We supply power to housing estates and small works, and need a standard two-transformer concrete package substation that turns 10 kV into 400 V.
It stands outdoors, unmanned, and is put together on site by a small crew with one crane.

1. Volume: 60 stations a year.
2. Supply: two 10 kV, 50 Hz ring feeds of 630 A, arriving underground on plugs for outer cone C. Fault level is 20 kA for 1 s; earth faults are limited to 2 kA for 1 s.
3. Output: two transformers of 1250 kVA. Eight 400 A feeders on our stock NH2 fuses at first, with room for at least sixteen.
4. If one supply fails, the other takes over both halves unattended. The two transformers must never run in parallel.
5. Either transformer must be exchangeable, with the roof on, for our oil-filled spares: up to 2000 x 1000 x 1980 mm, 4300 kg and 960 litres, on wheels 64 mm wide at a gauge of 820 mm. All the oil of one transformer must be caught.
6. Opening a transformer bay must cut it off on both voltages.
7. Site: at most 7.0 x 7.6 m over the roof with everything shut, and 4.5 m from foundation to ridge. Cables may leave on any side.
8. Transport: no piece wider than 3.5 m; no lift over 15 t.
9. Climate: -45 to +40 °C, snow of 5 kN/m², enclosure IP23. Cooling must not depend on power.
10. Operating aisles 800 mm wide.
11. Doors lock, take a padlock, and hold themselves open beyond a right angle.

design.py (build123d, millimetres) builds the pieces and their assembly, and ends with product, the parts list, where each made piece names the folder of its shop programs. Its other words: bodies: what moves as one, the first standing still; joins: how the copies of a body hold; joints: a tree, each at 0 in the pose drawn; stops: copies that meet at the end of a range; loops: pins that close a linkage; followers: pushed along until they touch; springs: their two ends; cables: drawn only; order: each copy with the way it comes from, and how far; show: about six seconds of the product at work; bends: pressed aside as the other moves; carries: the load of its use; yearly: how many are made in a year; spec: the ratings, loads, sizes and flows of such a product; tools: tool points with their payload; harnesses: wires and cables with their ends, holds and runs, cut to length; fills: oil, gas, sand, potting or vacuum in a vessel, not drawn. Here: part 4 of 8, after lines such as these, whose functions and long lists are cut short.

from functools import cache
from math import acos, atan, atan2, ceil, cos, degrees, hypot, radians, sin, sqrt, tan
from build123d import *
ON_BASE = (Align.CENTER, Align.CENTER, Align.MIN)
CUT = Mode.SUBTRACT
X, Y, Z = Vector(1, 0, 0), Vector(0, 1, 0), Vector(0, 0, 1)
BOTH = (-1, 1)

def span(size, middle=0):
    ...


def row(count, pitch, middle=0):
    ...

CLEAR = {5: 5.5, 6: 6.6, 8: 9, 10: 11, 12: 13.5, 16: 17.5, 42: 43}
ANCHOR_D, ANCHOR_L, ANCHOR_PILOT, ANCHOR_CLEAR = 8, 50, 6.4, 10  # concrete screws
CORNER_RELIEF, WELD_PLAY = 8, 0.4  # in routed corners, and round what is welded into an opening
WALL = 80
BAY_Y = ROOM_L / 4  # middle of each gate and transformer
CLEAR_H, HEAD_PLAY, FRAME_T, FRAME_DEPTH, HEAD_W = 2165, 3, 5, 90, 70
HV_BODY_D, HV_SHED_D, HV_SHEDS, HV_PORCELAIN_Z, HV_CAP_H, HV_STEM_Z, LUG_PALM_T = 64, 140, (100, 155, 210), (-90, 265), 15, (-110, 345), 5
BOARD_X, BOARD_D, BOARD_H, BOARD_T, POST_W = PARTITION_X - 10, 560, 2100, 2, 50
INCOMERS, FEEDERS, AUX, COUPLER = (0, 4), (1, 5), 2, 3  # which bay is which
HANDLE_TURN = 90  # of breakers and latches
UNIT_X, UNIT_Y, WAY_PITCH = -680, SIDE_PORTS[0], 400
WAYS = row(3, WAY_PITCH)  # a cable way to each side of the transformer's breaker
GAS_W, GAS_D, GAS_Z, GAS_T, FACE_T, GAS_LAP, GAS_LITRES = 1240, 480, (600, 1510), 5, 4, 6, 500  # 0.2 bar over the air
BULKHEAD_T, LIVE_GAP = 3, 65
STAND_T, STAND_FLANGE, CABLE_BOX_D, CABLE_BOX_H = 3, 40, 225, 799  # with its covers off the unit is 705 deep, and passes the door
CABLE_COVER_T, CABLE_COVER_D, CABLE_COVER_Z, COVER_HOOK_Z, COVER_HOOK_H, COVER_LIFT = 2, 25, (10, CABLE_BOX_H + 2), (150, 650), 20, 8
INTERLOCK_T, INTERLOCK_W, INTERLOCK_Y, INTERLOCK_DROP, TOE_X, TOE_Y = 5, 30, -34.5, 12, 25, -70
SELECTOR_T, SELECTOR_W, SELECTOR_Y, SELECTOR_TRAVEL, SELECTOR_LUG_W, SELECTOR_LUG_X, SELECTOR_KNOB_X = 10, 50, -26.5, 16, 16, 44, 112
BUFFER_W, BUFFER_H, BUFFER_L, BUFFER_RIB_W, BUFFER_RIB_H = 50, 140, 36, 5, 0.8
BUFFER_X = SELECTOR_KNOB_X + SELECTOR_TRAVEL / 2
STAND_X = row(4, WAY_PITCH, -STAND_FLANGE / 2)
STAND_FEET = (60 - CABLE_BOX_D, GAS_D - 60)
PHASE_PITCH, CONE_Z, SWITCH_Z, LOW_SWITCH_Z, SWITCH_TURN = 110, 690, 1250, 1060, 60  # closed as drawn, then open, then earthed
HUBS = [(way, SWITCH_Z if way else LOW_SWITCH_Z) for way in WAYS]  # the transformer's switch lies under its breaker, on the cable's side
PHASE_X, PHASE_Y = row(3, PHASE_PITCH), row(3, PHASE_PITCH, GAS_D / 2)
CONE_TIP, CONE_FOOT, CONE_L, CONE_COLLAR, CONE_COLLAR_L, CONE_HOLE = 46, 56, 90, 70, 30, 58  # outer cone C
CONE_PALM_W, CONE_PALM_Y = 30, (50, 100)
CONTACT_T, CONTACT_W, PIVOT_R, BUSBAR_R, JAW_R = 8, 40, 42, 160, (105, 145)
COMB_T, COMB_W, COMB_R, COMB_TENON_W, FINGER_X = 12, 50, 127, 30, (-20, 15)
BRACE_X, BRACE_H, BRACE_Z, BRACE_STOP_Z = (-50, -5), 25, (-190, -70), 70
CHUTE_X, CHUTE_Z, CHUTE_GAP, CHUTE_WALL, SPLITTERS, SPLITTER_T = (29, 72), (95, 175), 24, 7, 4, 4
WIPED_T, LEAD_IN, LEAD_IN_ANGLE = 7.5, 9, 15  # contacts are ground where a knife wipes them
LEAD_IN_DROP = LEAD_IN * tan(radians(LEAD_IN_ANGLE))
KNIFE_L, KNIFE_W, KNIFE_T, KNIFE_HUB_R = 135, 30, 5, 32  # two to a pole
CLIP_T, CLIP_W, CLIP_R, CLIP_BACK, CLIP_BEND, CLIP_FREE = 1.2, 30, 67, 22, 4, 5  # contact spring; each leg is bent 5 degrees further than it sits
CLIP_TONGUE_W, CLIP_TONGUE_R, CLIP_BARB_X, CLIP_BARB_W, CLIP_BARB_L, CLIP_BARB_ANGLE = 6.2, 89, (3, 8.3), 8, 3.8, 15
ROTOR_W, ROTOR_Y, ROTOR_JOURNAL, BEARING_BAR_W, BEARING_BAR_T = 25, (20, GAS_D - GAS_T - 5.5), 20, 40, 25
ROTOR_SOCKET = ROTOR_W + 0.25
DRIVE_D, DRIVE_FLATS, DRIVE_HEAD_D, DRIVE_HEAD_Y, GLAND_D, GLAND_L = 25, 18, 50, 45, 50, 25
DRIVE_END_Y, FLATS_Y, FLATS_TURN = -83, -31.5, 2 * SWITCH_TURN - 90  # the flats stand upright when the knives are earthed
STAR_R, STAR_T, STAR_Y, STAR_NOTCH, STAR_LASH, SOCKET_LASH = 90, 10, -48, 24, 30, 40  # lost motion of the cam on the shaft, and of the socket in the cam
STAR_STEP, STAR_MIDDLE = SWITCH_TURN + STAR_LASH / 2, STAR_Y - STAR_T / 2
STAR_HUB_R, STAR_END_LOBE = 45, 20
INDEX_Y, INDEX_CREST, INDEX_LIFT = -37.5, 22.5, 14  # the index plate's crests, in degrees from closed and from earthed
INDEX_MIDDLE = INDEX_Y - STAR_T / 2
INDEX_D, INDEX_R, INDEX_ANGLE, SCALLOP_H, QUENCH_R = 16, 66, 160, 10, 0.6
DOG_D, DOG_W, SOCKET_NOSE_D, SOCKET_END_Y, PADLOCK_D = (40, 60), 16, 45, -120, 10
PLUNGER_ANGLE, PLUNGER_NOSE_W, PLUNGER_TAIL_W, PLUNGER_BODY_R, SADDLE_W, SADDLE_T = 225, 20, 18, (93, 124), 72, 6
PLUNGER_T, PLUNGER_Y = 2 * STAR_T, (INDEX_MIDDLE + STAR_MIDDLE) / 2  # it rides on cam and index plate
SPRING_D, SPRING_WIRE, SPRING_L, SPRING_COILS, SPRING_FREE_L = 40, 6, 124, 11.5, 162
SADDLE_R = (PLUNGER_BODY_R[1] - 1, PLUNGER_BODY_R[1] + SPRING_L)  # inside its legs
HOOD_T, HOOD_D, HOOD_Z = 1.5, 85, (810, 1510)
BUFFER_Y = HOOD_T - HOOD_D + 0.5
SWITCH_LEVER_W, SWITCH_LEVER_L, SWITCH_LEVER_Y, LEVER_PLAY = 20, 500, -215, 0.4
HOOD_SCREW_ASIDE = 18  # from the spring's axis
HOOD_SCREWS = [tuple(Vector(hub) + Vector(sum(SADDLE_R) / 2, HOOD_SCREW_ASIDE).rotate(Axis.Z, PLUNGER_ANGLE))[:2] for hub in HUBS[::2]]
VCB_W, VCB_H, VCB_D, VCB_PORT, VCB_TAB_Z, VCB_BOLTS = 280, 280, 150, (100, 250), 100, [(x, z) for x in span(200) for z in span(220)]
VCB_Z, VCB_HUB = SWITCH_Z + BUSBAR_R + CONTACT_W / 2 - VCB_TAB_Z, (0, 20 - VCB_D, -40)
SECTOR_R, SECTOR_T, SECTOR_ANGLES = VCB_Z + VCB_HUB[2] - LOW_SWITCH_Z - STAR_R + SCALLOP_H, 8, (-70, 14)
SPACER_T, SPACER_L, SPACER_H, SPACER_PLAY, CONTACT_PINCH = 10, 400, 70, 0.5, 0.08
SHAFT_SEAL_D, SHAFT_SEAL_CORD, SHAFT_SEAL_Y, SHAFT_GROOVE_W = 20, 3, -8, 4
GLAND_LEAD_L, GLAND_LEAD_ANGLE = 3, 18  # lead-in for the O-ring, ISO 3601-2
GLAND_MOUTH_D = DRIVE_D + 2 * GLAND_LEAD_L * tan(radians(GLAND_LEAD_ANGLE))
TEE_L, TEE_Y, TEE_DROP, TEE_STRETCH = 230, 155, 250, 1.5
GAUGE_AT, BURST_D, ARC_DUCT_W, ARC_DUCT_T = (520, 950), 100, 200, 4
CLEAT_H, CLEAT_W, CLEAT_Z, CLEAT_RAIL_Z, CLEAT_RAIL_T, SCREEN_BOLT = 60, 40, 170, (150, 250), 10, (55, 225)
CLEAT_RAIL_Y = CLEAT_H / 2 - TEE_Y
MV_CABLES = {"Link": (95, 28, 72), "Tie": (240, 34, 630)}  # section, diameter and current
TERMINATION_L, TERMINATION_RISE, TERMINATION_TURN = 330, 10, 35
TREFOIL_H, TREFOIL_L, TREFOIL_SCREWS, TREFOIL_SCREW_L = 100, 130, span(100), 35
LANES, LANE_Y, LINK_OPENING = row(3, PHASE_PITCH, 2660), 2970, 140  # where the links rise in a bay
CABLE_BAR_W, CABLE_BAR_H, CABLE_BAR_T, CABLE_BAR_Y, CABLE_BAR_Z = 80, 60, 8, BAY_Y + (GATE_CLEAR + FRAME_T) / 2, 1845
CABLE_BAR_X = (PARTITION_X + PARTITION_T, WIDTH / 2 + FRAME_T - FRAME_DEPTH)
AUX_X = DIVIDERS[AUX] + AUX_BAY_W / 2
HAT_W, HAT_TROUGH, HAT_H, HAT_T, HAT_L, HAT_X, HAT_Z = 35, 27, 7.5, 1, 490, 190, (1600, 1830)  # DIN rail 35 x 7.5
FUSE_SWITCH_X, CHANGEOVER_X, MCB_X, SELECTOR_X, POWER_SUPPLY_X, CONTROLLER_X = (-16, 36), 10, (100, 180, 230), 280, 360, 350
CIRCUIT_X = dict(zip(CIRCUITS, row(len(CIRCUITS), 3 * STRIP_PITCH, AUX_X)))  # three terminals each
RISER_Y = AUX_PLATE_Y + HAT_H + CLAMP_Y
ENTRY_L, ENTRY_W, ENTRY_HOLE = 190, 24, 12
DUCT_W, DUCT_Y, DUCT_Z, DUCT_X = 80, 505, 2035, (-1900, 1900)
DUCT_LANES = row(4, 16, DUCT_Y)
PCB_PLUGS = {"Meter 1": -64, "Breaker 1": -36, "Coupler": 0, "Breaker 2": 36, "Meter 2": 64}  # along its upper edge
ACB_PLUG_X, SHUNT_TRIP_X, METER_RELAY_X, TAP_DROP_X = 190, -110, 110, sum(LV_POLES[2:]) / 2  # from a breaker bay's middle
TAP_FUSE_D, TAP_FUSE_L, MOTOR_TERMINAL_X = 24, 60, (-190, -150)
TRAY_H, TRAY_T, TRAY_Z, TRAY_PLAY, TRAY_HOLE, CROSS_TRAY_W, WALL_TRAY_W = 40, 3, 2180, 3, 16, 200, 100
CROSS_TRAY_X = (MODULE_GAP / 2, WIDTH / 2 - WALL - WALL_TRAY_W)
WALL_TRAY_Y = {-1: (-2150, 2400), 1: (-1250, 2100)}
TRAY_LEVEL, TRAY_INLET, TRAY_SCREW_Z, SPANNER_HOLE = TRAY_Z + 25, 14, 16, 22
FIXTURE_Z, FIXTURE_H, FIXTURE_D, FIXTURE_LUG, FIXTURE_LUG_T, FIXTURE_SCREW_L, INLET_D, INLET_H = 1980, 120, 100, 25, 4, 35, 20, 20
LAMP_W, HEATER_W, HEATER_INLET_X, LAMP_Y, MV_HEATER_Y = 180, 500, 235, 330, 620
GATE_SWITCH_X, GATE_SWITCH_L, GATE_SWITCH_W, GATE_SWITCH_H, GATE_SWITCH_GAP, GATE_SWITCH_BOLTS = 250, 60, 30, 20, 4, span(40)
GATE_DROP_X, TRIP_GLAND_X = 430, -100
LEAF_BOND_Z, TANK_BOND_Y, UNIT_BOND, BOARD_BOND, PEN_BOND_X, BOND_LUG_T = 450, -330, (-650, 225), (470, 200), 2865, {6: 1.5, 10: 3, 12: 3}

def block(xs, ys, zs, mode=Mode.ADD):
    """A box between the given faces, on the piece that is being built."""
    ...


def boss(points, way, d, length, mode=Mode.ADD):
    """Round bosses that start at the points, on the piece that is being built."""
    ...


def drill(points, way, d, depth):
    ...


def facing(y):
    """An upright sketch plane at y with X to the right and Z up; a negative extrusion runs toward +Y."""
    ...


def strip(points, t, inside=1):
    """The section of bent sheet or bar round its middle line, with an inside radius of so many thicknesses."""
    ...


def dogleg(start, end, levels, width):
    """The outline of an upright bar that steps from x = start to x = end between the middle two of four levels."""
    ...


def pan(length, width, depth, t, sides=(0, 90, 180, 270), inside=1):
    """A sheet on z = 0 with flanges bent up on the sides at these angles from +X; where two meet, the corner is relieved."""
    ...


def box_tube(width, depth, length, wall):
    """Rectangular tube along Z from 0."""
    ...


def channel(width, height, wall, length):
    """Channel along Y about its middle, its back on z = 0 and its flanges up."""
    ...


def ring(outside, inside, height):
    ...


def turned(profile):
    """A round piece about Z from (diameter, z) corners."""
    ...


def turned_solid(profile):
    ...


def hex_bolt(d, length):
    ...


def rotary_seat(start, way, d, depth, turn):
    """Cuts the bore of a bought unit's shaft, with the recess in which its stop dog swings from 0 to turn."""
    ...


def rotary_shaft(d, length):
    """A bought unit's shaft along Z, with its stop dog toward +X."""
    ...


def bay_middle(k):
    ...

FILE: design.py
# ---------------------------------------------------------------- Ring main unit


def make_gas_tank_face():
    with BuildPart() as piece:
        with BuildSketch(Plane.XZ):
            with Locations((0, sum(GAS_Z) / 2)):
                Rectangle(GAS_W + 2 * GAS_LAP, GAS_Z[1] - GAS_Z[0])
            with Locations(*[(way + x, CONE_Z) for way in WAYS for x in PHASE_X]):
                Circle(CONE_HOLE / 2, mode=CUT)
            with Locations(*HUBS):
                Circle(GLAND_D / 2, mode=CUT)
            with Locations(GAUGE_AT):
                Circle(6, mode=CUT)
            with Locations((0, VCB_Z)):
                RectangleRounded(*VCB_PORT, 10, mode=CUT)
                with Locations(*VCB_BOLTS):
                    Circle(CLEAR[10] / 2, mode=CUT)
        extrude(amount=-FACE_T)
    return piece.part


def comb_place(x, z):
    return Pos(x, 0, z) * Rot(Y=2 * SWITCH_TURN) * Pos(0, 0, COMB_R)


def make_gas_tank_shell():
    with BuildPart() as piece:
        low, high, back = GAS_Z[0] + GAS_T / 2, GAS_Z[1] - GAS_T / 2, GAS_D - GAS_T / 2
        extrude(Plane.YZ * strip([(FACE_T, low), (back, low), (back, high), (FACE_T, high)], GAS_T), amount=GAS_W / 2, both=True)
        drill([(0, GAS_D / 2, GAS_Z[0])], Z, BURST_D, GAS_T)
        with Locations(*[comb_place(*hub) * Pos(FINGER_X[1] + COMB_W / 2, GAS_D) for hub in HUBS]):
            Box(COMB_TENON_W + 0.3, 2 * GAS_T, COMB_T + 0.3, mode=CUT)  # the earthing combs are brazed in from outside
    return piece.part


def make_gas_tank_end():
    with BuildPart() as piece:
        block(span(GAS_T), (FACE_T, GAS_D), (GAS_Z[0], GAS_Z[1] + 80))
        drill([(-GAS_T / 2, GAS_D / 3, GAS_Z[1] + 40)], X, 35, GAS_T)  # for the slings
    return piece.part


def make_gas_tank_bulkhead():
    """Ties face and back together between two ways. The busbars and the gas pass over it; its rear seam ends at the bearing bar's notch."""
    back, (low, high) = GAS_D - GAS_T, span(GAS_Z[1] - GAS_Z[0] - 2 * GAS_T, sum(GAS_Z) / 2)
    with BuildPart() as piece:
        block(span(BULKHEAD_T), (FACE_T, back), (low, high))
        chamfer(piece.edges().filter_by(Axis.X), 3 * GAS_T)
        block(span(BULKHEAD_T), span(2 * (PHASE_PITCH + LIVE_GAP) + CONTACT_T, PHASE_Y[1]), (SWITCH_Z + BUSBAR_R - LIVE_GAP, high), CUT)
        block(span(BULKHEAD_T), (back - BEARING_BAR_T - GAS_LAP, back), span(BEARING_BAR_W + 2 * GAS_LAP, SWITCH_Z), CUT)
    return piece.part


def make_bursting_disc():
    return turned([(BURST_D, 0), (BURST_D + 30, 0), (BURST_D + 30, 8), (0, 8), (0, 7), (BURST_D, 7)])


def make_arc_duct():
    """Welded under the tank round the bursting disc, it stands over an opening in the floor: arc gas goes to the basement only."""
    return box_tube(ARC_DUCT_W, ARC_DUCT_W, GAS_Z[0], ARC_DUCT_T)


def make_gas_gauge():
    return turned([(0, -10), (12, -10), (12, 0), (24, 0), (24, HOOD_D - 15), (63, HOOD_D - 15), (63, HOOD_D + 8), (0, HOOD_D + 8)])


def make_stand_wall():
    """Carries the tank, and walls a cable box in front of it."""
    with BuildPart() as piece:
        with Locations(Pos(0, (GAS_D - CABLE_BOX_D) / 2, CABLE_BOX_H / 2) * Plane.YZ.location):
            add(pan(GAS_D + CABLE_BOX_D, CABLE_BOX_H, STAND_FLANGE, STAND_T, (180, 270)))
        block((0, STAND_T), (0, GAS_D), (GAS_Z[0], CABLE_BOX_H), CUT)
        drill([(STAND_FLANGE / 2 + STAND_T, y, 0) for y in STAND_FEET], Z, ANCHOR_CLEAR, STAND_T)
        block((0, STAND_T), (CLEAT_RAIL_Y, CLEAT_RAIL_Y + CLEAT_RAIL_T + 1), (CLEAT_RAIL_Z[0], CLEAT_RAIL_Z[1] + 1), CUT)
        for z in COVER_HOOK_Z:  # each slot takes the hooks of two covers
            block(span(2 * CABLE_COVER_T + 2.6, STAND_FLANGE / 2 + STAND_T), (-CABLE_BOX_D, STAND_T - CABLE_BOX_D), (z, z + COVER_HOOK_H + COVER_LIFT + 1), CUT)
    return piece.part


def make_cleat_rail():
    """The unit's earth bar, welded through the stand's walls; tapped M10 for the main bond, and for each way's cleat and cable screens."""
    with BuildPart() as piece:
        block((UNIT_BOND[0] - CLEAT_W / 2, STAND_X[-1] + STAND_T + GAS_LAP), (0, CLEAT_RAIL_T), CLEAT_RAIL_Z)
        drill([(UNIT_BOND[0], 0, UNIT_BOND[1])], Y, 10, CLEAT_RAIL_T)
        drill([(way + x, 0, z) for way in WAYS for x, z in (SCREEN_BOLT, *[(u, CLEAT_Z) for u in span(PHASE_PITCH)])], Y, 10, CLEAT_RAIL_T)
    return piece.part


def make_cable_box_cover():
    """It hangs on four hooks, and must be lifted to come off."""
    (low, high), width, behind, hook_w = CABLE_COVER_Z, WAY_PITCH - 2, STAND_T + 0.3 - CABLE_BOX_D, 10
    with BuildPart() as piece:
        with Locations(Pos(0, -CABLE_BOX_D - CABLE_COVER_D, (low + high) / 2) * Rot(X=-90)):
            add(pan(width, high - low, CABLE_BOX_D + CABLE_COVER_D - 1, CABLE_COVER_T, (0, 180, 270)))
        with BuildSketch(Plane.YZ):
            with Locations((-CABLE_BOX_D, 0)):
                Rectangle(CABLE_BOX_D, high - 2 * CABLE_COVER_T, align=Align.MIN)
            for z in COVER_HOOK_Z:
                with Locations((behind, z + COVER_HOOK_H)):
                    Rectangle(hook_w, COVER_HOOK_H, align=Align.MAX, mode=CUT)
                    Rectangle(hook_w, COVER_HOOK_H + COVER_LIFT - 2, align=(Align.MIN, Align.MAX), mode=CUT)
        extrude(amount=width, both=True, mode=CUT)
    return piece.part


def interlock_bar(hub_z):
    """It stands on the cable cover with its keyhole round the drive shaft, z = 0, whose flats enter the slot only when the knives are earthed.
    Only then can the cover be lifted; with the cover off the bar drops and holds the shaft. The cover lifts it again by the ramp of its toe."""
    head, foot, toe_h, ramp_h, lift = 60, CABLE_COVER_Z[1] - hub_z, 35, 22, COVER_LIFT + 2
    with BuildPart() as piece:
        with BuildSketch(facing(INTERLOCK_Y)):
            RectangleRounded(head, head + 2 * INTERLOCK_DROP, 10)
            Rectangle(INTERLOCK_W, -foot, align=(Align.CENTER, Align.MAX))
            Circle(DRIVE_D / 2 + 0.5, mode=CUT)
            with Locations((0, (INTERLOCK_DROP - lift) / 2)):
                Rectangle(DRIVE_FLATS + 0.6, DRIVE_D + INTERLOCK_DROP + lift, mode=CUT)
        extrude(amount=INTERLOCK_T / 2, both=True)
        extrude(Pos(0, 0, foot) * strip([(0, INTERLOCK_Y), (TOE_X, INTERLOCK_Y), (TOE_X, TOE_Y)], INTERLOCK_T), amount=toe_h, dir=Z)
        with BuildSketch(Plane.YZ.offset(TOE_X)):
            Polygon((TOE_Y, foot), (INTERLOCK_Y - 2 * INTERLOCK_T, foot), (TOE_Y, foot + ramp_h), align=None)
        extrude(amount=INTERLOCK_T, both=True, mode=CUT)
    return piece.part


def make_interlock_bar():
    return interlock_bar(SWITCH_Z)


def make_short_interlock_bar():
    return interlock_bar(LOW_SWITCH_Z)


def make_selector_slide():
    """It rides on the drive shaft with its lug in the index plate's stepped track: to the left it bars earthing, to the right closing,
    and in between both. Its knob passes through the buffer."""
    line = [(-SELECTOR_TRAVEL - GLAND_D / 2, SELECTOR_Y), (SELECTOR_KNOB_X, SELECTOR_Y), (SELECTOR_KNOB_X, -HOOD_D - 25)]
    with BuildPart() as piece:
        extrude(strip(line, SELECTOR_T, 1.5), amount=SELECTOR_W / 2, both=True)
        fillet(piece.edges().filter_by(Axis.X).group_by(Axis.Y)[0], 8)
        with BuildSketch(facing(SELECTOR_Y)):
            SlotCenterPoint((-SELECTOR_TRAVEL / 2, 0), (-0.1, 0), DRIVE_D + 0.2)
            with Locations((SELECTOR_LUG_X, 0)):
                Rectangle(SELECTOR_LUG_W + WELD_PLAY / 2, SELECTOR_LUG_W + WELD_PLAY / 2)
        extrude(amount=SELECTOR_T / 2, both=True, mode=CUT)
    return piece.part


def make_selector_lug():
    """Square bar, set through the slide and welded from behind."""
    with BuildPart() as piece:
        block(span(SELECTOR_LUG_W), (INDEX_Y - STAR_T + 1, SELECTOR_Y + SELECTOR_T / 2), span(SELECTOR_LUG_W))
    return piece.part


def make_drive_buffer():
    """Of 60 Shore A, 150 N/mm at the knob: it stops a throw of 13 J to the open position within 8 degrees and 170 N m.
    Two ribs keep the knob at either end of its slot."""
    with BuildPart() as piece:
        with BuildSketch():
            RectangleRounded(BUFFER_W, BUFFER_H, 2 * SADDLE_T + 1)
            RectangleRounded(SELECTOR_TRAVEL + SELECTOR_T + 4, SELECTOR_W, 2, mode=CUT)
            with PolarLocations((SELECTOR_W - BUFFER_RIB_H) / 2, 2, 90):
                Trapezoid(BUFFER_RIB_W, BUFFER_RIB_H, 30, rotation=90)
        extrude(amount=BUFFER_L)
    return piece.part


def make_buffer_holder():
    """A channel that is welded on end to the tank's face."""
    back, (low, high) = (BUFFER_W + SADDLE_T) / 2, span(BUFFER_H + SADDLE_T)
    with BuildPart() as piece:
        extrude(Plane.XZ * strip([(-BUFFER_W / 2, low), (back, low), (back, high), (-BUFFER_W / 2, high)], SADDLE_T, 2), amount=-BUFFER_Y, dir=-Y)
    return piece.part


def make_mechanism_hood():
    """It keeps the sockets on their shafts. The hole in the knives' index plate shows in one of three windows: closed, open or earthed."""
    with BuildPart() as piece:
        with Locations(Pos(0, -HOOD_D, sum(HOOD_Z) / 2) * Rot(X=-90)):
            add(pan(GAS_W, HOOD_Z[1] - HOOD_Z[0], HOOD_D - 0.5, HOOD_T))
        with BuildSketch(facing(-HOOD_D)):
            with Locations(*HUBS):
                Circle(SOCKET_NOSE_D / 2 + 1.5)
                with PolarLocations(INDEX_R, 3, INDEX_ANGLE - 2 * SWITCH_TURN, 3 * SWITCH_TURN):
                    Circle(5.5)
                with Locations((BUFFER_X, 0)):
                    RectangleRounded(BUFFER_W - SELECTOR_T, (SELECTOR_W + BUFFER_H) / 2, 5)  # clear of the knob over the buffer's whole stroke
            with Locations(*HOOD_SCREWS):
                Circle(CLEAR[6] / 2 + 0.5)
            with Locations(GAUGE_AT):
                Circle(33)
            with Locations((0, VCB_Z)):
                Rectangle(VCB_W + 4, VCB_H + 4)
        extrude(amount=-HOOD_T, mode=CUT)
        drill([(TRIP_GLAND_X, -HOOD_D / 2, HOOD_Z[1])], -Z, ENTRY_HOLE, HOOD_T)
        for way in WAYS:
            block((way - INTERLOCK_W / 2 - 0.3, way + TOE_X + INTERLOCK_T / 2 + 0.3), (TOE_Y - 0.5, 0), (HOOD_Z[0], HOOD_Z[0] + HOOD_T), CUT)
    return piece.part


def make_cone_bushing():
    """Outer cone C with M16, toward -Y; a steel flange for welding in, and a palm tapped M10 in the gas."""
    tip = CONE_COLLAR_L + CONE_L
    with BuildPart() as piece:
        with Locations(Rot(X=90)):
            add(turned([(0, -CONE_PALM_Y[0]), (CONE_TIP, -CONE_PALM_Y[0]), (CONE_FOOT, 0), (92, 0), (92, 3), (CONE_COLLAR, 3), (CONE_COLLAR, CONE_COLLAR_L),
                        (CONE_FOOT, CONE_COLLAR_L), (CONE_TIP, tip), (16, tip), (16, tip - 29), (0, tip - 29)]))
        block(span(CONE_PALM_W), CONE_PALM_Y, span(CONE_PALM_W))
        drill([(0, CONE_PALM_Y[1] - 20, CONE_PALM_W / 2)], -Z, 10, CONE_PALM_W)
    return piece.part


def make_tee_connector():
    """Screened, stretched over its cone and screwed into it; the cable leaves downward."""
    tip = CONE_COLLAR_L + CONE_L
    with BuildPart() as piece:
        with Locations(Rot(X=90)):
            add(turned([(0, tip - 25), (16, tip - 25), (16, tip), (CONE_TIP - TEE_STRETCH, tip), (CONE_FOOT - TEE_STRETCH, CONE_COLLAR_L),
                        (80, CONE_COLLAR_L), (80, TEE_L - 15), (60, TEE_L), (0, TEE_L)]))
        boss([(0, -TEE_Y, 0)], -Z, 56, TEE_DROP - 40)
        boss([(0, -TEE_Y, 0)], -Z, 42, TEE_DROP)
    return piece.part


def cone_lead(k, hub_z):
    """A copper strap from the palm of phase k up to a disc round the rotor, on which a knife's hub wipes."""
    foot = CONE_Z + CONE_PALM_W / 2
    with BuildPart() as piece:
        line = [(CONE_PALM_Y[0] + 8, foot + CONTACT_T / 2), (PHASE_Y[k], foot + CONTACT_T / 2), (PHASE_Y[k], hub_z + 2 * PIVOT_R)]
        extrude(Plane.YZ * strip(line, CONTACT_T, 1.5), amount=WAY_PITCH / 2, both=True)
        with BuildSketch(Plane.XZ):
            add(dogleg(PHASE_X[k], 0, (foot, foot + 45, hub_z + BRACE_Z[0] - BRACE_H, hub_z), CONTACT_W))
            with Locations((0, hub_z)):
                Circle(PIVOT_R)
                Circle(ROTOR_W * 0.75, mode=CUT)
        extrude(amount=-GAS_D, mode=Mode.INTERSECT)
        drill([(PHASE_X[k], CONE_PALM_Y[1] - 20, foot)], Z, CLEAR[10], CONTACT_T)
    return piece.part


def pivot_zone(y, hub_z):
    """The ground part of a strap whose middle lies at y, from face to face."""
    return span(3 * PIVOT_R), span(2 * CONTACT_T, y), (hub_z - PIVOT_R, hub_z + 2 * PIVOT_R)


def wiped(blank, zones):
    """A contact, ground to size from both sides in each zone."""
    with BuildPart() as piece:
        add(blank)
        for xs, ys, zs in zones:
            for outside, face in zip(ys, span(WIPED_T, sum(ys) / 2)):
                block(xs, (outside, face), zs, CUT)
    return piece.part


def pivot_strap(k, hub_z):
    return wiped(cone_lead(k, hub_z), [pivot_zone(PHASE_Y[k], hub_z)])


def make_pivot_strap_l1():
    return pivot_strap(0, SWITCH_Z)


def make_pivot_strap_l2():
    return pivot_strap(1, SWITCH_Z)


def make_pivot_strap_l3():
    return pivot_strap(2, SWITCH_Z)


def make_breaker_strap_l1():
    return pivot_strap(0, LOW_SWITCH_Z)


def make_breaker_strap_l2():
    return pivot_strap(1, LOW_SWITCH_Z)


def make_breaker_strap_l3():
    return pivot_strap(2, LOW_SWITCH_Z)


def make_strap_brace():
    """From the tank's face to its back: two grooved rails hold a way's straps against 4.5 kN/m, and a third stops the closing knives."""
    back, post_x = GAS_D - GAS_T, (BRACE_X[0], -DRIVE_HEAD_D / 2 - 3)
    with BuildPart() as piece:
        for z in BRACE_Z:
            block(BRACE_X, (FACE_T, back), span(BRACE_H, z))
            for y in PHASE_Y:
                block(span(CONTACT_W + 1), span(CONTACT_T + SPACER_PLAY, y), span(BRACE_H, z), CUT)
        block((BRACE_X[0], -KNIFE_W / 2), (FACE_T, back), span(BRACE_H, BRACE_STOP_Z))
        for y in (FACE_T, back - BEARING_BAR_T - 2 * BRACE_H):
            block(post_x, (y, y + BRACE_H), (BRACE_Z[0], BRACE_STOP_Z))
    return piece.part

def fixed_contacts(blank, places):
    """Each contact is ground, with a lead-in on the edge that its knife meets; Y is up from the rotor's axis."""
    edge, half = CONTACT_W / 2, WIPED_T / 2
    with BuildPart() as piece:
        add(blank)
        with BuildSketch(facing(JAW_R[1])):
            with Locations(*[(x, 0) for x in places]):
                Rectangle(2 * CONTACT_W, 2 * CONTACT_T)
                flank = [(edge, half - LEAD_IN_DROP), (edge - LEAD_IN, half), (-edge, half)]
                Polygon(*flank, *[(x, -z) for x, z in reversed(flank)], align=None, mode=CUT)
        extrude(amount=JAW_R[1], mode=CUT)
    return piece.part


def breaker_contact_blank():
    bolt = VCB_Z - VCB_TAB_Z - LOW_SWITCH_Z
    with BuildPart() as piece:
        with BuildSketch():
            with Locations((0, JAW_R[0])):
                RectangleRounded(CONTACT_W, bolt + CONTACT_W / 2 - 2 - JAW_R[0], 8, align=(Align.CENTER, Align.MIN))
            with Locations((0, bolt)):
                Circle(CLEAR[10] / 2, mode=CUT)
        extrude(amount=CONTACT_T / 2, both=True)
    return piece.part


def make_breaker_contact():
    return fixed_contacts(breaker_contact_blank(), [0])


def mv_busbar_blank():
    """With a fixed contact for each cable way, and a hole for the breaker's upper tab."""
    with BuildPart() as piece:
        with BuildSketch() as outline:
            with Locations((0, BUSBAR_R + CONTACT_W / 2)):
                Rectangle(2 * (WAY_PITCH + CHUTE_X[1] + 10), CONTACT_W)
            with Locations(*[(way, (JAW_R[0] + BUSBAR_R) / 2) for way in WAYS[::2]]):
                Rectangle(CONTACT_W, BUSBAR_R - JAW_R[0])
            fillet(outline.vertices(), 8)
            with Locations((0, BUSBAR_R + CONTACT_W / 2)):
                Circle(CLEAR[10] / 2, mode=CUT)
        extrude(amount=CONTACT_T / 2, both=True)
    return piece.part


def make_mv_busbar():
    return fixed_contacts(mv_busbar_blank(), WAYS[::2])


def make_arc_chute():
    """Three chutes on one bridge, cemented astride the busbars. Each knife draws its arc between two cheeks and under splitter ribs, for 15 ms."""
    roof, pitch = BUSBAR_R - CHUTE_WALL, (CHUTE_X[1] - CHUTE_X[0] - SPLITTER_T) / (SPLITTERS - 1)
    with BuildPart() as piece:
        block((sum(CHUTE_X) / 2, CHUTE_X[1]), PHASE_Y[::2], (roof, CHUTE_Z[1]))
        for y in PHASE_Y:
            block(CHUTE_X, span(CHUTE_GAP + 2 * CHUTE_WALL, y), CHUTE_Z)
            block(CHUTE_X, span(CHUTE_GAP, y), (CHUTE_Z[0], roof), CUT)
            block(CHUTE_X, span(CONTACT_T + 3, y), (BUSBAR_R, CHUTE_Z[1]), CUT)
            for x in row(SPLITTERS, pitch, sum(CHUTE_X) / 2):
                block(span(SPLITTER_T, x), span(CHUTE_GAP, y), (ceil(sqrt((KNIFE_L + 5) ** 2 - x ** 2)), roof))
    return piece.part


def make_busbar_spacer():
    """Each bar lies against the front flank of its slot; the ends keep clear of the tank's seams."""
    with BuildPart() as piece:
        block(span(SPACER_T), span(SPACER_L, PHASE_Y[1]), (BUSBAR_R + CONTACT_W - SPACER_H, BUSBAR_R + CONTACT_W))
        for y in [phase + SPACER_PLAY / 2 for phase in PHASE_Y]:
            block(span(SPACER_T), span(CONTACT_T + SPACER_PLAY, y), (BUSBAR_R, BUSBAR_R + CONTACT_W), CUT)
            drill([(-SPACER_T / 2, y, BUSBAR_R)], X, CONTACT_T + SPACER_PLAY, SPACER_T)
    return piece.part


def make_switch_knife():
    """One of a pole's two. They float on the square rotor, and lie on both sides of the pivot strap and of the fixed contact.
    The arc burns between their edge and the contact's lead-in, away from the faces that carry the current."""
    with BuildPart() as piece:
        with BuildSketch(Plane.XZ) as outline:
            Circle(KNIFE_HUB_R)
            RectangleRounded(KNIFE_W, KNIFE_L, 10, align=(Align.CENTER, Align.MIN))
            fillet(outline.vertices().filter_by_position(Axis.Y, KNIFE_HUB_R / 2, KNIFE_HUB_R), 12)
            Rectangle(ROTOR_SOCKET, ROTOR_SOCKET, mode=CUT)
            with Locations((CLIP_BARB_X[1], CLIP_R)):
                Rectangle(KNIFE_T + 1, CLIP_BARB_W + 0.5, align=(Align.MAX, Align.CENTER), mode=CUT)
        extrude(amount=KNIFE_T / 2, both=True)
    return piece.part


def make_contact_spring():
    """It presses a pole's two knives together with 200 N, sprung 1.6 a side: 110 N on the fixed contact and 90 on the pivot strap.
    When they are open its tongue keeps them apart, and each closes in by 1 at the contact. A barb in each leg snaps into its knife's window."""
    leg, inside = WIPED_T / 2 + KNIFE_T + CLIP_T / 2, CLIP_BEND * CLIP_T
    curl, centre = sector((inside, inside + CLIP_T), (90 - CLIP_BARB_ANGLE, 90)), Pos(CLIP_BARB_X[0], leg - CLIP_T / 2 - inside)
    tongue = [(CLIP_BACK, 0), (CLIP_BACK, CLIP_TONGUE_R - CLIP_R), (-KNIFE_W / 3, CLIP_TONGUE_R - CLIP_R)]
    with BuildPart() as piece:
        extrude(strip([(-2, leg), (CLIP_BACK, leg), (CLIP_BACK, 0)], CLIP_T, CLIP_BEND), amount=CLIP_W / 2, both=True)
        block((CLIP_BARB_X[0], CLIP_BARB_X[1] + CLIP_T), span(3 * leg), span(CLIP_BARB_W + 2 * CLIP_T), CUT)
        with BuildSketch(centre):
            add(curl)
            with Locations(polar(inside, 90 - CLIP_BARB_ANGLE)):
                Rectangle(CLIP_BARB_L, CLIP_T, rotation=-CLIP_BARB_ANGLE, align=Align.MIN)
        extrude(amount=CLIP_BARB_W / 2, both=True)
        mirror(about=Plane.XZ)
        extrude(Plane.XZ * strip(tongue, CLIP_T, CLIP_BEND), amount=CLIP_TONGUE_W / 2, both=True)
    return piece.part


def comb_blank():
    """Its pointed fingers take the knives' tips, and its back stops them; drawn as if these lay along Z."""
    (tip, root), nose = FINGER_X, WIPED_T / 2 - LEAD_IN_DROP
    flank = [(root, CONTACT_T / 2), (tip + (CONTACT_T / 2 - nose) / tan(radians(LEAD_IN_ANGLE)), CONTACT_T / 2), (tip, nose)]
    with BuildPart() as piece:
        block((root, root + COMB_W), (FACE_T, GAS_D - GAS_T), span(COMB_T))
        block(span(COMB_TENON_W, root + COMB_W / 2), (FACE_T, GAS_D + 3), span(COMB_T))
        with BuildSketch():
            with Locations(*[(0, y) for y in PHASE_Y]):
                Polygon(*flank, *[(x, -y) for x, y in reversed(flank)], align=None)
        extrude(amount=COMB_T / 2, both=True)
    return piece.part


def finger_zones():
    return [(FINGER_X, span(2 * CONTACT_T, y), span(2 * COMB_T)) for y in PHASE_Y]


def make_earthing_comb():
    return wiped(comb_blank(), finger_zones())


def make_switch_rotor():
    with BuildPart() as piece:
        length = ROTOR_Y[1] - ROTOR_Y[0]
        Box(ROTOR_W, ROTOR_W, length - ROTOR_JOURNAL, align=ON_BASE)
        Cylinder(ROTOR_JOURNAL / 2 - 0.1, length, align=ON_BASE)
    return piece.part


def rotor_bearing(places):
    """It stiffens the tank's back, on which its face z = 0 is welded, and carries the rotors' journals."""
    with BuildPart() as piece:
        Box(places[-1] - places[0] + 2 * BEARING_BAR_W, BEARING_BAR_W, BEARING_BAR_T, align=ON_BASE)
        drill([(x, 0, 0) for x in places], Z, ROTOR_JOURNAL, BEARING_BAR_T)
    return piece.part


def make_bearing_bar():
    return rotor_bearing(WAYS[::2])


def make_bearing_block():
    return rotor_bearing([0])


def make_shaft_gland():
    """Each mouth is wider than the O-ring and leads it in, so that the gland can be welded in either way round."""
    bore = [(GLAND_MOUTH_D, GLAND_L), (DRIVE_D, GLAND_L - GLAND_LEAD_L), (DRIVE_D, GLAND_LEAD_L), (GLAND_MOUTH_D, 0)]
    return turned([(GLAND_D, 0), (GLAND_D, GLAND_L), *bore])


def shaft_profile():
    """From the outer end over the journal to the head."""
    end, journal, shoulder = DRIVE_END_Y, DRIVE_D - 0.06, FACE_T + 0.3
    return [(journal - 2, end), (journal, end + 1), (journal, shoulder), (DRIVE_HEAD_D, shoulder), (DRIVE_HEAD_D, DRIVE_HEAD_Y)]


def rotor_corners(width):
    """Of a square about the rotor, as it lies in the drive shaft."""
    return [(width / sqrt(2) * cos(radians(a + FLATS_TURN)), width / sqrt(2) * sin(radians(a + FLATS_TURN))) for a in range(45, 360, 90)]


def make_drive_shaft():
    """Along Z, which points into the tank from its face: a socket for the rotor, a seal groove, and flats for interlock bar, index plate and star cam."""
    with BuildPart() as piece:
        add(turned_solid(shaft_profile()))
        with Locations((0, 0, SHAFT_SEAL_Y - SHAFT_GROOVE_W / 2)):
            add(ring(DRIVE_D, SHAFT_SEAL_D, SHAFT_GROOVE_W), mode=CUT)
        with BuildSketch(Plane.XY.offset(ROTOR_Y[0])):
            Polygon(*rotor_corners(ROTOR_SOCKET), align=None)
        extrude(amount=DRIVE_HEAD_Y, mode=CUT)
        drill([(x, y, DRIVE_HEAD_Y) for x, y in rotor_corners(ROTOR_W - 4)], -Z, CORNER_RELIEF, DRIVE_HEAD_Y - ROTOR_Y[0])
        for side in BOTH:
            block(span(DRIVE_D), (side * DRIVE_FLATS / 2, side * DRIVE_D), (DRIVE_END_Y, FLATS_Y), CUT)
    return piece.part


def make_shaft_seal():
    with BuildPart() as piece:
        Torus((SHAFT_SEAL_D + SHAFT_SEAL_CORD) / 2, SHAFT_SEAL_CORD / 2)
    return piece.part


def polar(radius, angle):
    return radius * cos(radians(angle)), radius * sin(radians(angle))


def swept_strip(width, angles, diameters):
    """The room that a strip through the axis sweeps between two angles, within two diameters."""
    with BuildSketch() as room:
        for angle in (angles[0], sum(angles) / 2, angles[1]):
            Rectangle(2 * diameters[1], width, rotation=angle)
        Circle(diameters[1] / 2, mode=Mode.INTERSECT)
        if diameters[0]:
            Circle(diameters[0] / 2, mode=CUT)
            fillet([corner for edge in room.edges().filter_by(GeomType.LINE) for corner in edge.vertices()], QUENCH_R)
    return room.sketch


def sector(radii, angles):
    with BuildSketch() as outline:
        with BuildLine():
            for radius in radii:
                CenterArc((0, 0), radius, angles[0], angles[1] - angles[0])
            for angle in angles:
                Line(*[polar(radius, angle) for radius in radii])
        make_face()
    return outline.sketch


def star_lobes(step, crest, lift):
    """The room that the plunger's nose sweeps over three notches a step apart; each crest lies so many degrees from an end notch."""
    root, angles = STAR_R - STAR_NOTCH + PLUNGER_NOSE_W / 2, [PLUNGER_ANGLE + turn for turn in (0, crest, step, 2 * step - crest, 2 * step)]
    corners = [polar(root + lift * (k % 2), angle) for k, angle in enumerate(angles)]
    flanks = [Edge.make_three_point_arc(corners[k], polar(root + lift / 2, sum(angles[k:k + 2]) / 2), corners[k + 1]) for k in range(4)]
    with BuildSketch() as room:
        for flank in flanks:
            SlotArc(flank, PLUNGER_NOSE_W)
        Polygon(*[polar(2 * STAR_R, angle) for angle in angles], *reversed(corners), align=None)
        with PolarLocations(root, 2, PLUNGER_ANGLE, 4 * step):
            Rectangle(STAR_R, PLUNGER_NOSE_W, align=(Align.MIN, Align.CENTER))
        fillet([room.vertices().sort_by_distance(corner)[0] for corner in corners[1::2]], PLUNGER_NOSE_W / 4)
    return room.sketch


def make_star_cam():
    """The snap drive. The socket turns the cam up to a crest while the knives stay in their contacts; past it the plunger throws cam and knives
    toward the next notch with 30 to 45 N m, ahead of the hand: the tips part at 2.5 m/s and meet at 4 m/s. Its back is cut away to show the index plate."""
    fan = sector((DOG_D[1] / 2, STAR_R), (PLUNGER_ANGLE - STAR_END_LOBE, PLUNGER_ANGLE + 2 * STAR_STEP + STAR_END_LOBE))
    openings = [star_lobes(STAR_STEP, STAR_STEP / 2, STAR_NOTCH), swept_strip(DRIVE_FLATS + 0.1, (FLATS_TURN, FLATS_TURN + STAR_LASH), (0, DRIVE_D + 0.2)),
                swept_strip(DOG_W + 0.3, (-SOCKET_LASH, 0), (DOG_D[0] - 1, DOG_D[1] + 1))]
    with BuildPart() as piece:
        with BuildSketch(Plane.XZ) as outline:
            Circle(STAR_HUB_R)
            add(fan)
            fillet(outline.vertices().sort_by_distance((0, 0, 0))[:2], STAR_T / 2)
            for opening in openings:
                add(opening, mode=CUT)
        extrude(amount=STAR_T)
    return piece.part


def make_index_plate():
    """Fast on the shaft's flats, so that it stands as the knives do. In its wide middle notch the plunger drives them to the open position and holds them there.
    The stepped track takes the selector's lug, which is wider than the two steps overlap, and the scallop takes the sector of a closed breaker."""
    tracks = [span(SELECTOR_LUG_W + 2, SELECTOR_LUG_X + shift + 0.5) for shift in (0, SELECTOR_TRAVEL)]
    openings = [star_lobes(SWITCH_TURN, INDEX_CREST, INDEX_LIFT), swept_strip(DRIVE_FLATS + 0.2, (FLATS_TURN, FLATS_TURN), (0, DRIVE_D + 0.2)),
                *[sector(radii, (k * SWITCH_TURN, (k + 1) * SWITCH_TURN)) for k, radii in enumerate(tracks)]]
    with BuildPart() as piece:
        with BuildSketch(Plane.XZ):
            Circle(STAR_R)
            for opening in openings:
                add(opening, mode=CUT)
            for k, radii in enumerate(tracks):
                with PolarLocations(sum(radii) / 2, 2, k * SWITCH_TURN, 2 * SWITCH_TURN):
                    RectangleRounded(SELECTOR_LUG_W + 3, SELECTOR_LUG_W + 3, 1, mode=CUT)
            with Locations((0, STAR_R - SCALLOP_H + SECTOR_R)):
                Circle(SECTOR_R + 1, mode=CUT)
            with Locations(polar(INDEX_R, INDEX_ANGLE)):
                Circle(INDEX_D / 2, mode=CUT)
        extrude(amount=STAR_T)
    return piece.part


def make_plunger():
    """Along X from the rotor's axis, as it lies in a notch; its tail passes through the spring."""
    nose, tip = PLUNGER_NOSE_W - 0.1, STAR_R - STAR_NOTCH
    with BuildPart() as piece:
        with BuildSketch(Plane.XZ):
            SlotCenterPoint((PLUNGER_BODY_R[0], 0), (tip + nose / 2, 0), nose)
        extrude(amount=PLUNGER_T / 2, both=True)
        block(PLUNGER_BODY_R, span(PLUNGER_T), span(SPRING_D))
        block((PLUNGER_BODY_R[1], SADDLE_R[1] + SADDLE_T + 2), span(PLUNGER_T), span(PLUNGER_TAIL_W))
        fillet(piece.edges().filter_by(Axis.Y).filter_by_position(Axis.X, *PLUNGER_BODY_R), QUENCH_R)
    return piece.part


def make_plunger_guide():
    """A saddle whose legs are welded to the tank's face; its back is tapped M6 for the hood."""
    legs, back = (SADDLE_R[0] - SADDLE_T / 2, SADDLE_R[1] + SADDLE_T / 2), HOOD_T - HOOD_D
    with BuildPart() as piece:
        extrude(strip([(legs[0], 0), *[(x, back + SADDLE_T / 2) for x in legs], (legs[1], 0)], SADDLE_T), amount=SADDLE_W / 2, both=True)
        for x, width in zip(legs, (SPRING_D, PLUNGER_TAIL_W)):
            block(span(SADDLE_T, x), span(PLUNGER_T + 1.5, PLUNGER_Y), span(width + 0.4), CUT)
        drill([(sum(SADDLE_R) / 2, back, HOOD_SCREW_ASIDE)], Y, 6, SADDLE_T)
    return piece.part


def make_plunger_spring():
    """As fitted; it presses with 1100 N in a notch and 1800 N on a crest."""
    return ring(SPRING_D, SPRING_D - 2 * SPRING_WIRE, SPRING_L)


def socket_profile():
    """From the nose's end over the shoulder behind the hood to the dogs' tips."""
    shoulder = HOOD_T - HOOD_D + 0.5
    return [(SOCKET_NOSE_D - 2, SOCKET_END_Y), (SOCKET_NOSE_D, SOCKET_END_Y + 1), (SOCKET_NOSE_D, shoulder), (DOG_D[1], shoulder), (DOG_D[1], STAR_Y - 0.5)]


def make_drive_socket():
    """Along Z like the drive shaft, on whose end it turns. Two dogs drive the cam; a padlock through the nose keeps the lever out of the square."""
    root, square = STAR_Y - STAR_T - 0.5, span(SWITCH_LEVER_W + LEVER_PLAY)
    with BuildPart() as piece:
        add(turned_solid(socket_profile()))
        drill([(0, 0, root)], Z, DOG_D[0], STAR_T)
        drill([(0, 0, root)], -Z, DRIVE_D, root - DRIVE_END_Y + 1)
        block(square, square, (SOCKET_END_Y, root), CUT)
        for side in BOTH:
            block(span(DOG_D[1]), (side * DOG_W / 2, side * DOG_D[1]), (root, STAR_Y), CUT)
        drill([(0, 0, SOCKET_END_Y + PADLOCK_D + 2)], Y, PADLOCK_D, SOCKET_NOSE_D)
    return piece.part


def make_switch_lever():
    """One for each unit, put into the socket of the way that is to be worked; it swings clear in front of the breaker."""
    with BuildPart() as piece:
        extrude(strip([(0, DRIVE_END_Y), (0, SWITCH_LEVER_Y), (-SWITCH_LEVER_L, SWITCH_LEVER_Y)], SWITCH_LEVER_W, 1.5), amount=SWITCH_LEVER_W / 2, both=True)
    return piece.part


def make_vacuum_breaker_case():
    """The spring drive and relay outside, sealed on the tank's face; three poles on a spine in the gas."""
    with BuildPart() as piece:
        block(span(VCB_W), (-VCB_D, 0), span(VCB_H))
        block(span(110, -60), (-VCB_D, 2 - VCB_D), span(70, 85), CUT)
        boss([(x, -VCB_D, 85) for x in span(50, 75)], -Y, 28, 5)
        block(span(50), (0, PHASE_Y[-1]), span(70))
        boss([(0, y, CONTACT_W / 2 - VCB_TAB_Z) for y in PHASE_Y], Z, 80, 2 * VCB_TAB_Z - CONTACT_W)
        for y in PHASE_Y:
            block(span(CONTACT_W), (y + CONTACT_T / 2, y + CONTACT_T / 2 + 14), span(2 * VCB_TAB_Z + CONTACT_W))
        drill([(0, y + CONTACT_T / 2, z) for y in PHASE_Y for z in span(2 * VCB_TAB_Z)], Y, 10, 14)
        drill([(x, 0, z) for x, z in VCB_BOLTS], -Y, 10, 20)
        rotary_seat(VCB_HUB, -Y, 16, 20, HANDLE_TURN)
        drill([VCB_HUB], Y, 16.1, INDEX_MIDDLE - VCB_HUB[1])
        block(span(VCB_W), span(SECTOR_T + 1, INDEX_MIDDLE), (-VCB_H / 2, 0), CUT)
    return piece.part


def make_vacuum_breaker_handle():
    """The sector on its shaft lies in the index plate's scallop until the breaker is open, and meets the plate's rim unless the switch is closed."""
    level = VCB_HUB[1] - INDEX_MIDDLE
    blade = sector((6, SECTOR_R), SECTOR_ANGLES)
    with BuildPart() as piece:
        rotary_shaft(16, 24)
        block((-20, 80), span(20), (22, 36))
        boss([(0, 0, level - SECTOR_T / 2)], Z, 16, SECTOR_T - level)
        extrude(Pos(0, 0, level) * blade, amount=SECTOR_T / 2, both=True)
    return piece.part


# ---------------------------------------------------------------- What holds and ends the MV cables


def row_cleat(kind):
    """Three cores side by side along Z; two captive bolts M10 draw its halves down on a rail toward +Y."""
    with BuildPart() as piece:
        Box(2 * PHASE_PITCH + CLEAT_H, CLEAT_H, CLEAT_W)
        fillet(piece.edges().filter_by(Axis.Z), 8)
        drill([(x, 0, -CLEAT_W / 2) for x in PHASE_X], Z, MV_CABLES[kind][1], CLEAT_W)
        with Locations(*[Pos(x, -CLEAT_H / 2) * Rot(X=90) for x in span(PHASE_PITCH)]):
            add(hex_bolt(10, CLEAT_H + CLEAT_RAIL_T))
    return piece.part


def make_link_row_cleat():
    return row_cleat("Link")


def make_tie_row_cleat():
    return row_cleat("Tie")


def trefoil_cleat(kind):
    """Three cores in a bundle along X; it stands on the concrete, z = 0, with two captive screws."""
    with BuildPart() as piece:
        Box(CLEAT_W, TREFOIL_L, TREFOIL_H, align=ON_BASE)
        chamfer(piece.edges().filter_by(Axis.Z), 5)
        drill([(-CLEAT_W / 2, 0, TREFOIL_H / 2)], X, ceil(2.1 * MV_CABLES[kind][1]), CLEAT_W)
        with Locations(*[(0, y, TREFOIL_H) for y in TREFOIL_SCREWS]):
            add(hex_bolt(ANCHOR_D, TREFOIL_H + TREFOIL_SCREW_L))
    return piece.part


def make_link_trefoil_cleat():
    return trefoil_cleat("Link")


def make_tie_trefoil_cleat():
    return trefoil_cleat("Tie")


def make_cable_bar():
    """A folded angle, with a tab at each end that is welded to the partition and to the gate's jamb."""
    length = CABLE_BAR_X[1] - CABLE_BAR_X[0]
    with BuildPart() as piece:
        with Locations(Pos(length / 2, (CABLE_BAR_W - CLEAT_H) / 2) * Rot(X=180)):
            add(pan(length, CABLE_BAR_W, CABLE_BAR_H, CABLE_BAR_T, (0, 180, 270), 1.5))
        drill([(x - CABLE_BAR_X[0], 0, 0) for x in span(PHASE_PITCH, LANES[1])], -Z, 10, CABLE_BAR_T)  # M10 for the cleat
    return piece.part


def make_cable_termination():
    """Lug M12 under a stress-grading sleeve, along X."""
    with BuildPart() as piece:
        with BuildSketch():
            SlotCenterPoint((10, 0), (0, 0), 26)
            Circle(13 / 2, mode=CUT)
        extrude(amount=LUG_PALM_T)
        with Locations(Pos(0, 0, TERMINATION_RISE) * Rot(Y=90)):
            add(turned([(0, 22), (19, 22), (19, 60), (32, 90), (32, TERMINATION_L - 120), (38, TERMINATION_L - 100), (38, TERMINATION_L), (0, TERMINATION_L)]))
    return piece.part


# ---------------------------------------------------------------- Trays, lamps, heaters and control


def tray_drops(side):
    """Where each cable leaves a wall tray: along the station, and from the wall."""
    near, middle, far = row(3, WALL_TRAY_W / 4, WALL_TRAY_W / 2)
    if side < 0:
        return {"MV lamp": (-LAMP_Y, middle), "MV heater": (MV_HEATER_Y, middle), **{f"Trip {n}": (end * UNIT_Y - TRIP_GLAND_X, far) for n, end in enumerate(BOTH, 1)}}
    return {f"{kind} {n}": drop for n, end in enumerate(BOTH, 1) for kind, drop in (("Bay lamp", (end * LAMP_Y, middle)), ("Gate switch", (end * BAY_Y + GATE_DROP_X, near)))}


def tray_screws(side):
    start, end = WALL_TRAY_Y[side]
    return row(3, 0.4 * (end - start), (start + end) / 2 - side * 200)


def wall_tray(side):
    """Along Y, with the wall at x = 0 and the room toward -X."""
    start, end = WALL_TRAY_Y[side]
    with BuildPart() as piece:
        with Locations((-WALL_TRAY_W / 2, (start + end) / 2)):
            add(channel(WALL_TRAY_W, TRAY_H, TRAY_T, end - start))
        drill([(-x, y, 0) for y, x in tray_drops(side).values()], Z, TRAY_HOLE, TRAY_T)
        drill([(-WALL_TRAY_W if side > 0 else 0, CIRCUIT_X[name], TRAY_LEVEL - TRAY_Z) for name in tray_drops(side)], side * X, TRAY_INLET, TRAY_T)
        drill([(0, y, TRAY_SCREW_Z) for y in tray_screws(side)], -X, ANCHOR_CLEAR, TRAY_T)
        drill([(-WALL_TRAY_W, y, TRAY_SCREW_Z) for y in tray_screws(side)], X, SPANNER_HOLE, TRAY_T)
    return piece.part


def make_mv_tray():
    return wall_tray(-1)


def make_gate_tray():
    return wall_tray(1)


def make_cross_tray():
    """Along X, over the aisle, the auxiliary bay and the second transformer's bay."""
    with BuildPart() as piece:
        with Locations(Pos(sum(CROSS_TRAY_X) / 2, AUX_X) * Rot(Z=90)):
            add(channel(CROSS_TRAY_W, TRAY_H, TRAY_T, CROSS_TRAY_X[1] - CROSS_TRAY_X[0]))
        drill([(BOARD_X - RISER_Y, y, 0) for y in CIRCUIT_X.values()], Z, TRAY_INLET, TRAY_T)
        drill([(CROSS_TRAY_X[0] + WALL + FIXTURE_D / 2, CIRCUIT_X[name], 0) for name in ("Aisle lamp", "Aisle heater")], Z, TRAY_HOLE, TRAY_T)
    return piece.part


def duct_runs():
    """Each cable in the board's duct: its lane, where it comes up from the auxiliary bay or the breaker before, and where it goes down."""
    runs = {"Coupler": (DUCT_LANES[3], CONTROLLER_X + PCB_PLUGS["Coupler"], bay_middle(COUPLER) + ACB_PLUG_X)}
    for n, k in enumerate(INCOMERS, 1):
        runs[f"Supply {n}"] = (DUCT_LANES[0], FUSE_SWITCH_X[n - 1], bay_middle(k) + TAP_DROP_X)
        runs[f"Meter {n}"] = (DUCT_LANES[1], CONTROLLER_X + PCB_PLUGS[f"Meter {n}"], bay_middle(k) + METER_RELAY_X)
        runs[f"Intertrip {n}"] = (DUCT_LANES[0], CIRCUIT_X[f"Trip {n}"], bay_middle(k) + SHUNT_TRIP_X)
        runs[f"Breaker {n}"] = (DUCT_LANES[2], CONTROLLER_X + PCB_PLUGS[f"Breaker {n}"], bay_middle(k) + ACB_PLUG_X)
    chain = [bay_middle(k) + x for k in sorted((*INCOMERS, COUPLER)) for x in MOTOR_TERMINAL_X]
    for n, (lane, up, down) in enumerate(zip(DUCT_LANES[:1:-1] * 2, (MCB_X[2], *chain[1::2]), chain[::2]), 1):
        runs[f"Motor {n}"] = (lane, up, down)
    return runs


def make_wiring_duct():
    with BuildPart() as piece:
        with Locations(Pos(sum(DUCT_X) / 2, DUCT_Y) * Rot(Z=90)):
            add(channel(DUCT_W, TRAY_H, TRAY_T, DUCT_X[1] - DUCT_X[0]))
        drill([(x, lane, 0) for lane, *ends in duct_runs().values() for x in ends], Z, TRAY_HOLE, TRAY_T)
    return piece.part


def make_cable_entry():
    """A rubber strip with a hole for each cable; its groove takes the roof's sheet, whose underside is z = 0."""
    with BuildPart() as piece:
        for grow, low, high in ((1.5, -3, 0), (0, 0, BOARD_T), (10, BOARD_T, BOARD_T + 4)):
            with BuildSketch(Plane.XY.offset(low)):
                SlotOverall(ENTRY_L + grow, ENTRY_W + grow)
            extrude(amount=high - low)
        drill([(x - AUX_X, 0, -3) for x in CIRCUIT_X.values()], Z, ENTRY_HOLE, BOARD_T + 7)
    return piece.part


def fixture_base(width, inlet_x):
    """Two lugs with captive screws on the wall at y = 0, and a cable gland on top, for the unit that is being built."""
    block(span(width + 2 * FIXTURE_LUG), (0, FIXTURE_LUG_T), span(FIXTURE_LUG))
    with Locations(*[Pos(x, FIXTURE_LUG_T) * Rot(X=-90) for x in span(width + FIXTURE_LUG)]):
        add(hex_bolt(ANCHOR_D, FIXTURE_LUG_T + FIXTURE_SCREW_L))
    boss([(inlet_x, FIXTURE_D / 2, FIXTURE_H / 2)], Z, INLET_D, INLET_H)


def make_lamp():
    base = FIXTURE_D / 2 + INLET_D / 2 + 2
    with BuildPart() as piece:
        for inset, depth in ((0, base), (12, FIXTURE_D)):
            with BuildSketch(Plane.XZ):
                SlotOverall(LAMP_W - inset, FIXTURE_H - inset)
            extrude(amount=-depth)
        chamfer(piece.edges().group_by(Axis.Y)[-1], 18)
        fixture_base(LAMP_W, 0)
    return piece.part


def make_heater():
    with BuildPart() as piece:
        block(span(HEATER_W), (0, FIXTURE_D - 10), span(FIXTURE_H))
        for z in row(5, 18):
            block(span(HEATER_W - 140, -40), (FIXTURE_D - 25, FIXTURE_D), span(8, z), CUT)  # grille
        boss([(HEATER_W / 2 - 50, 0, 0)], Y, 36, FIXTURE_D)  # thermostat
        fixture_base(HEATER_W, HEATER_INLET_X)
    return piece.part


def make_gate_switch():
    """It hangs under z = 0, and senses the leaf's top rail before its face at y = 0."""
    with BuildPart() as piece:
        block(span(GATE_SWITCH_L), (0, GATE_SWITCH_W), (-GATE_SWITCH_H, 0))
        chamfer(piece.edges().filter_by(Axis.Z), 3)
        with Locations(*[Pos(x, GATE_SWITCH_W / 2, -GATE_SWITCH_H) * Rot(X=180) for x in GATE_SWITCH_BOLTS]):
            add(hex_bolt(5, GATE_SWITCH_H + FRAME_T))
    return piece.part


def make_hat_rail():
    """Along X, with its back on y = 0."""
    with BuildPart() as piece:
        block(span(HAT_L), (0, HAT_H), span(HAT_TROUGH))
        block(span(HAT_L), (HAT_H - HAT_T, HAT_H), span(HAT_W))
        block(span(HAT_L), (HAT_T, HAT_H), span(HAT_TROUGH - 2 * HAT_T), CUT)
    return piece.part
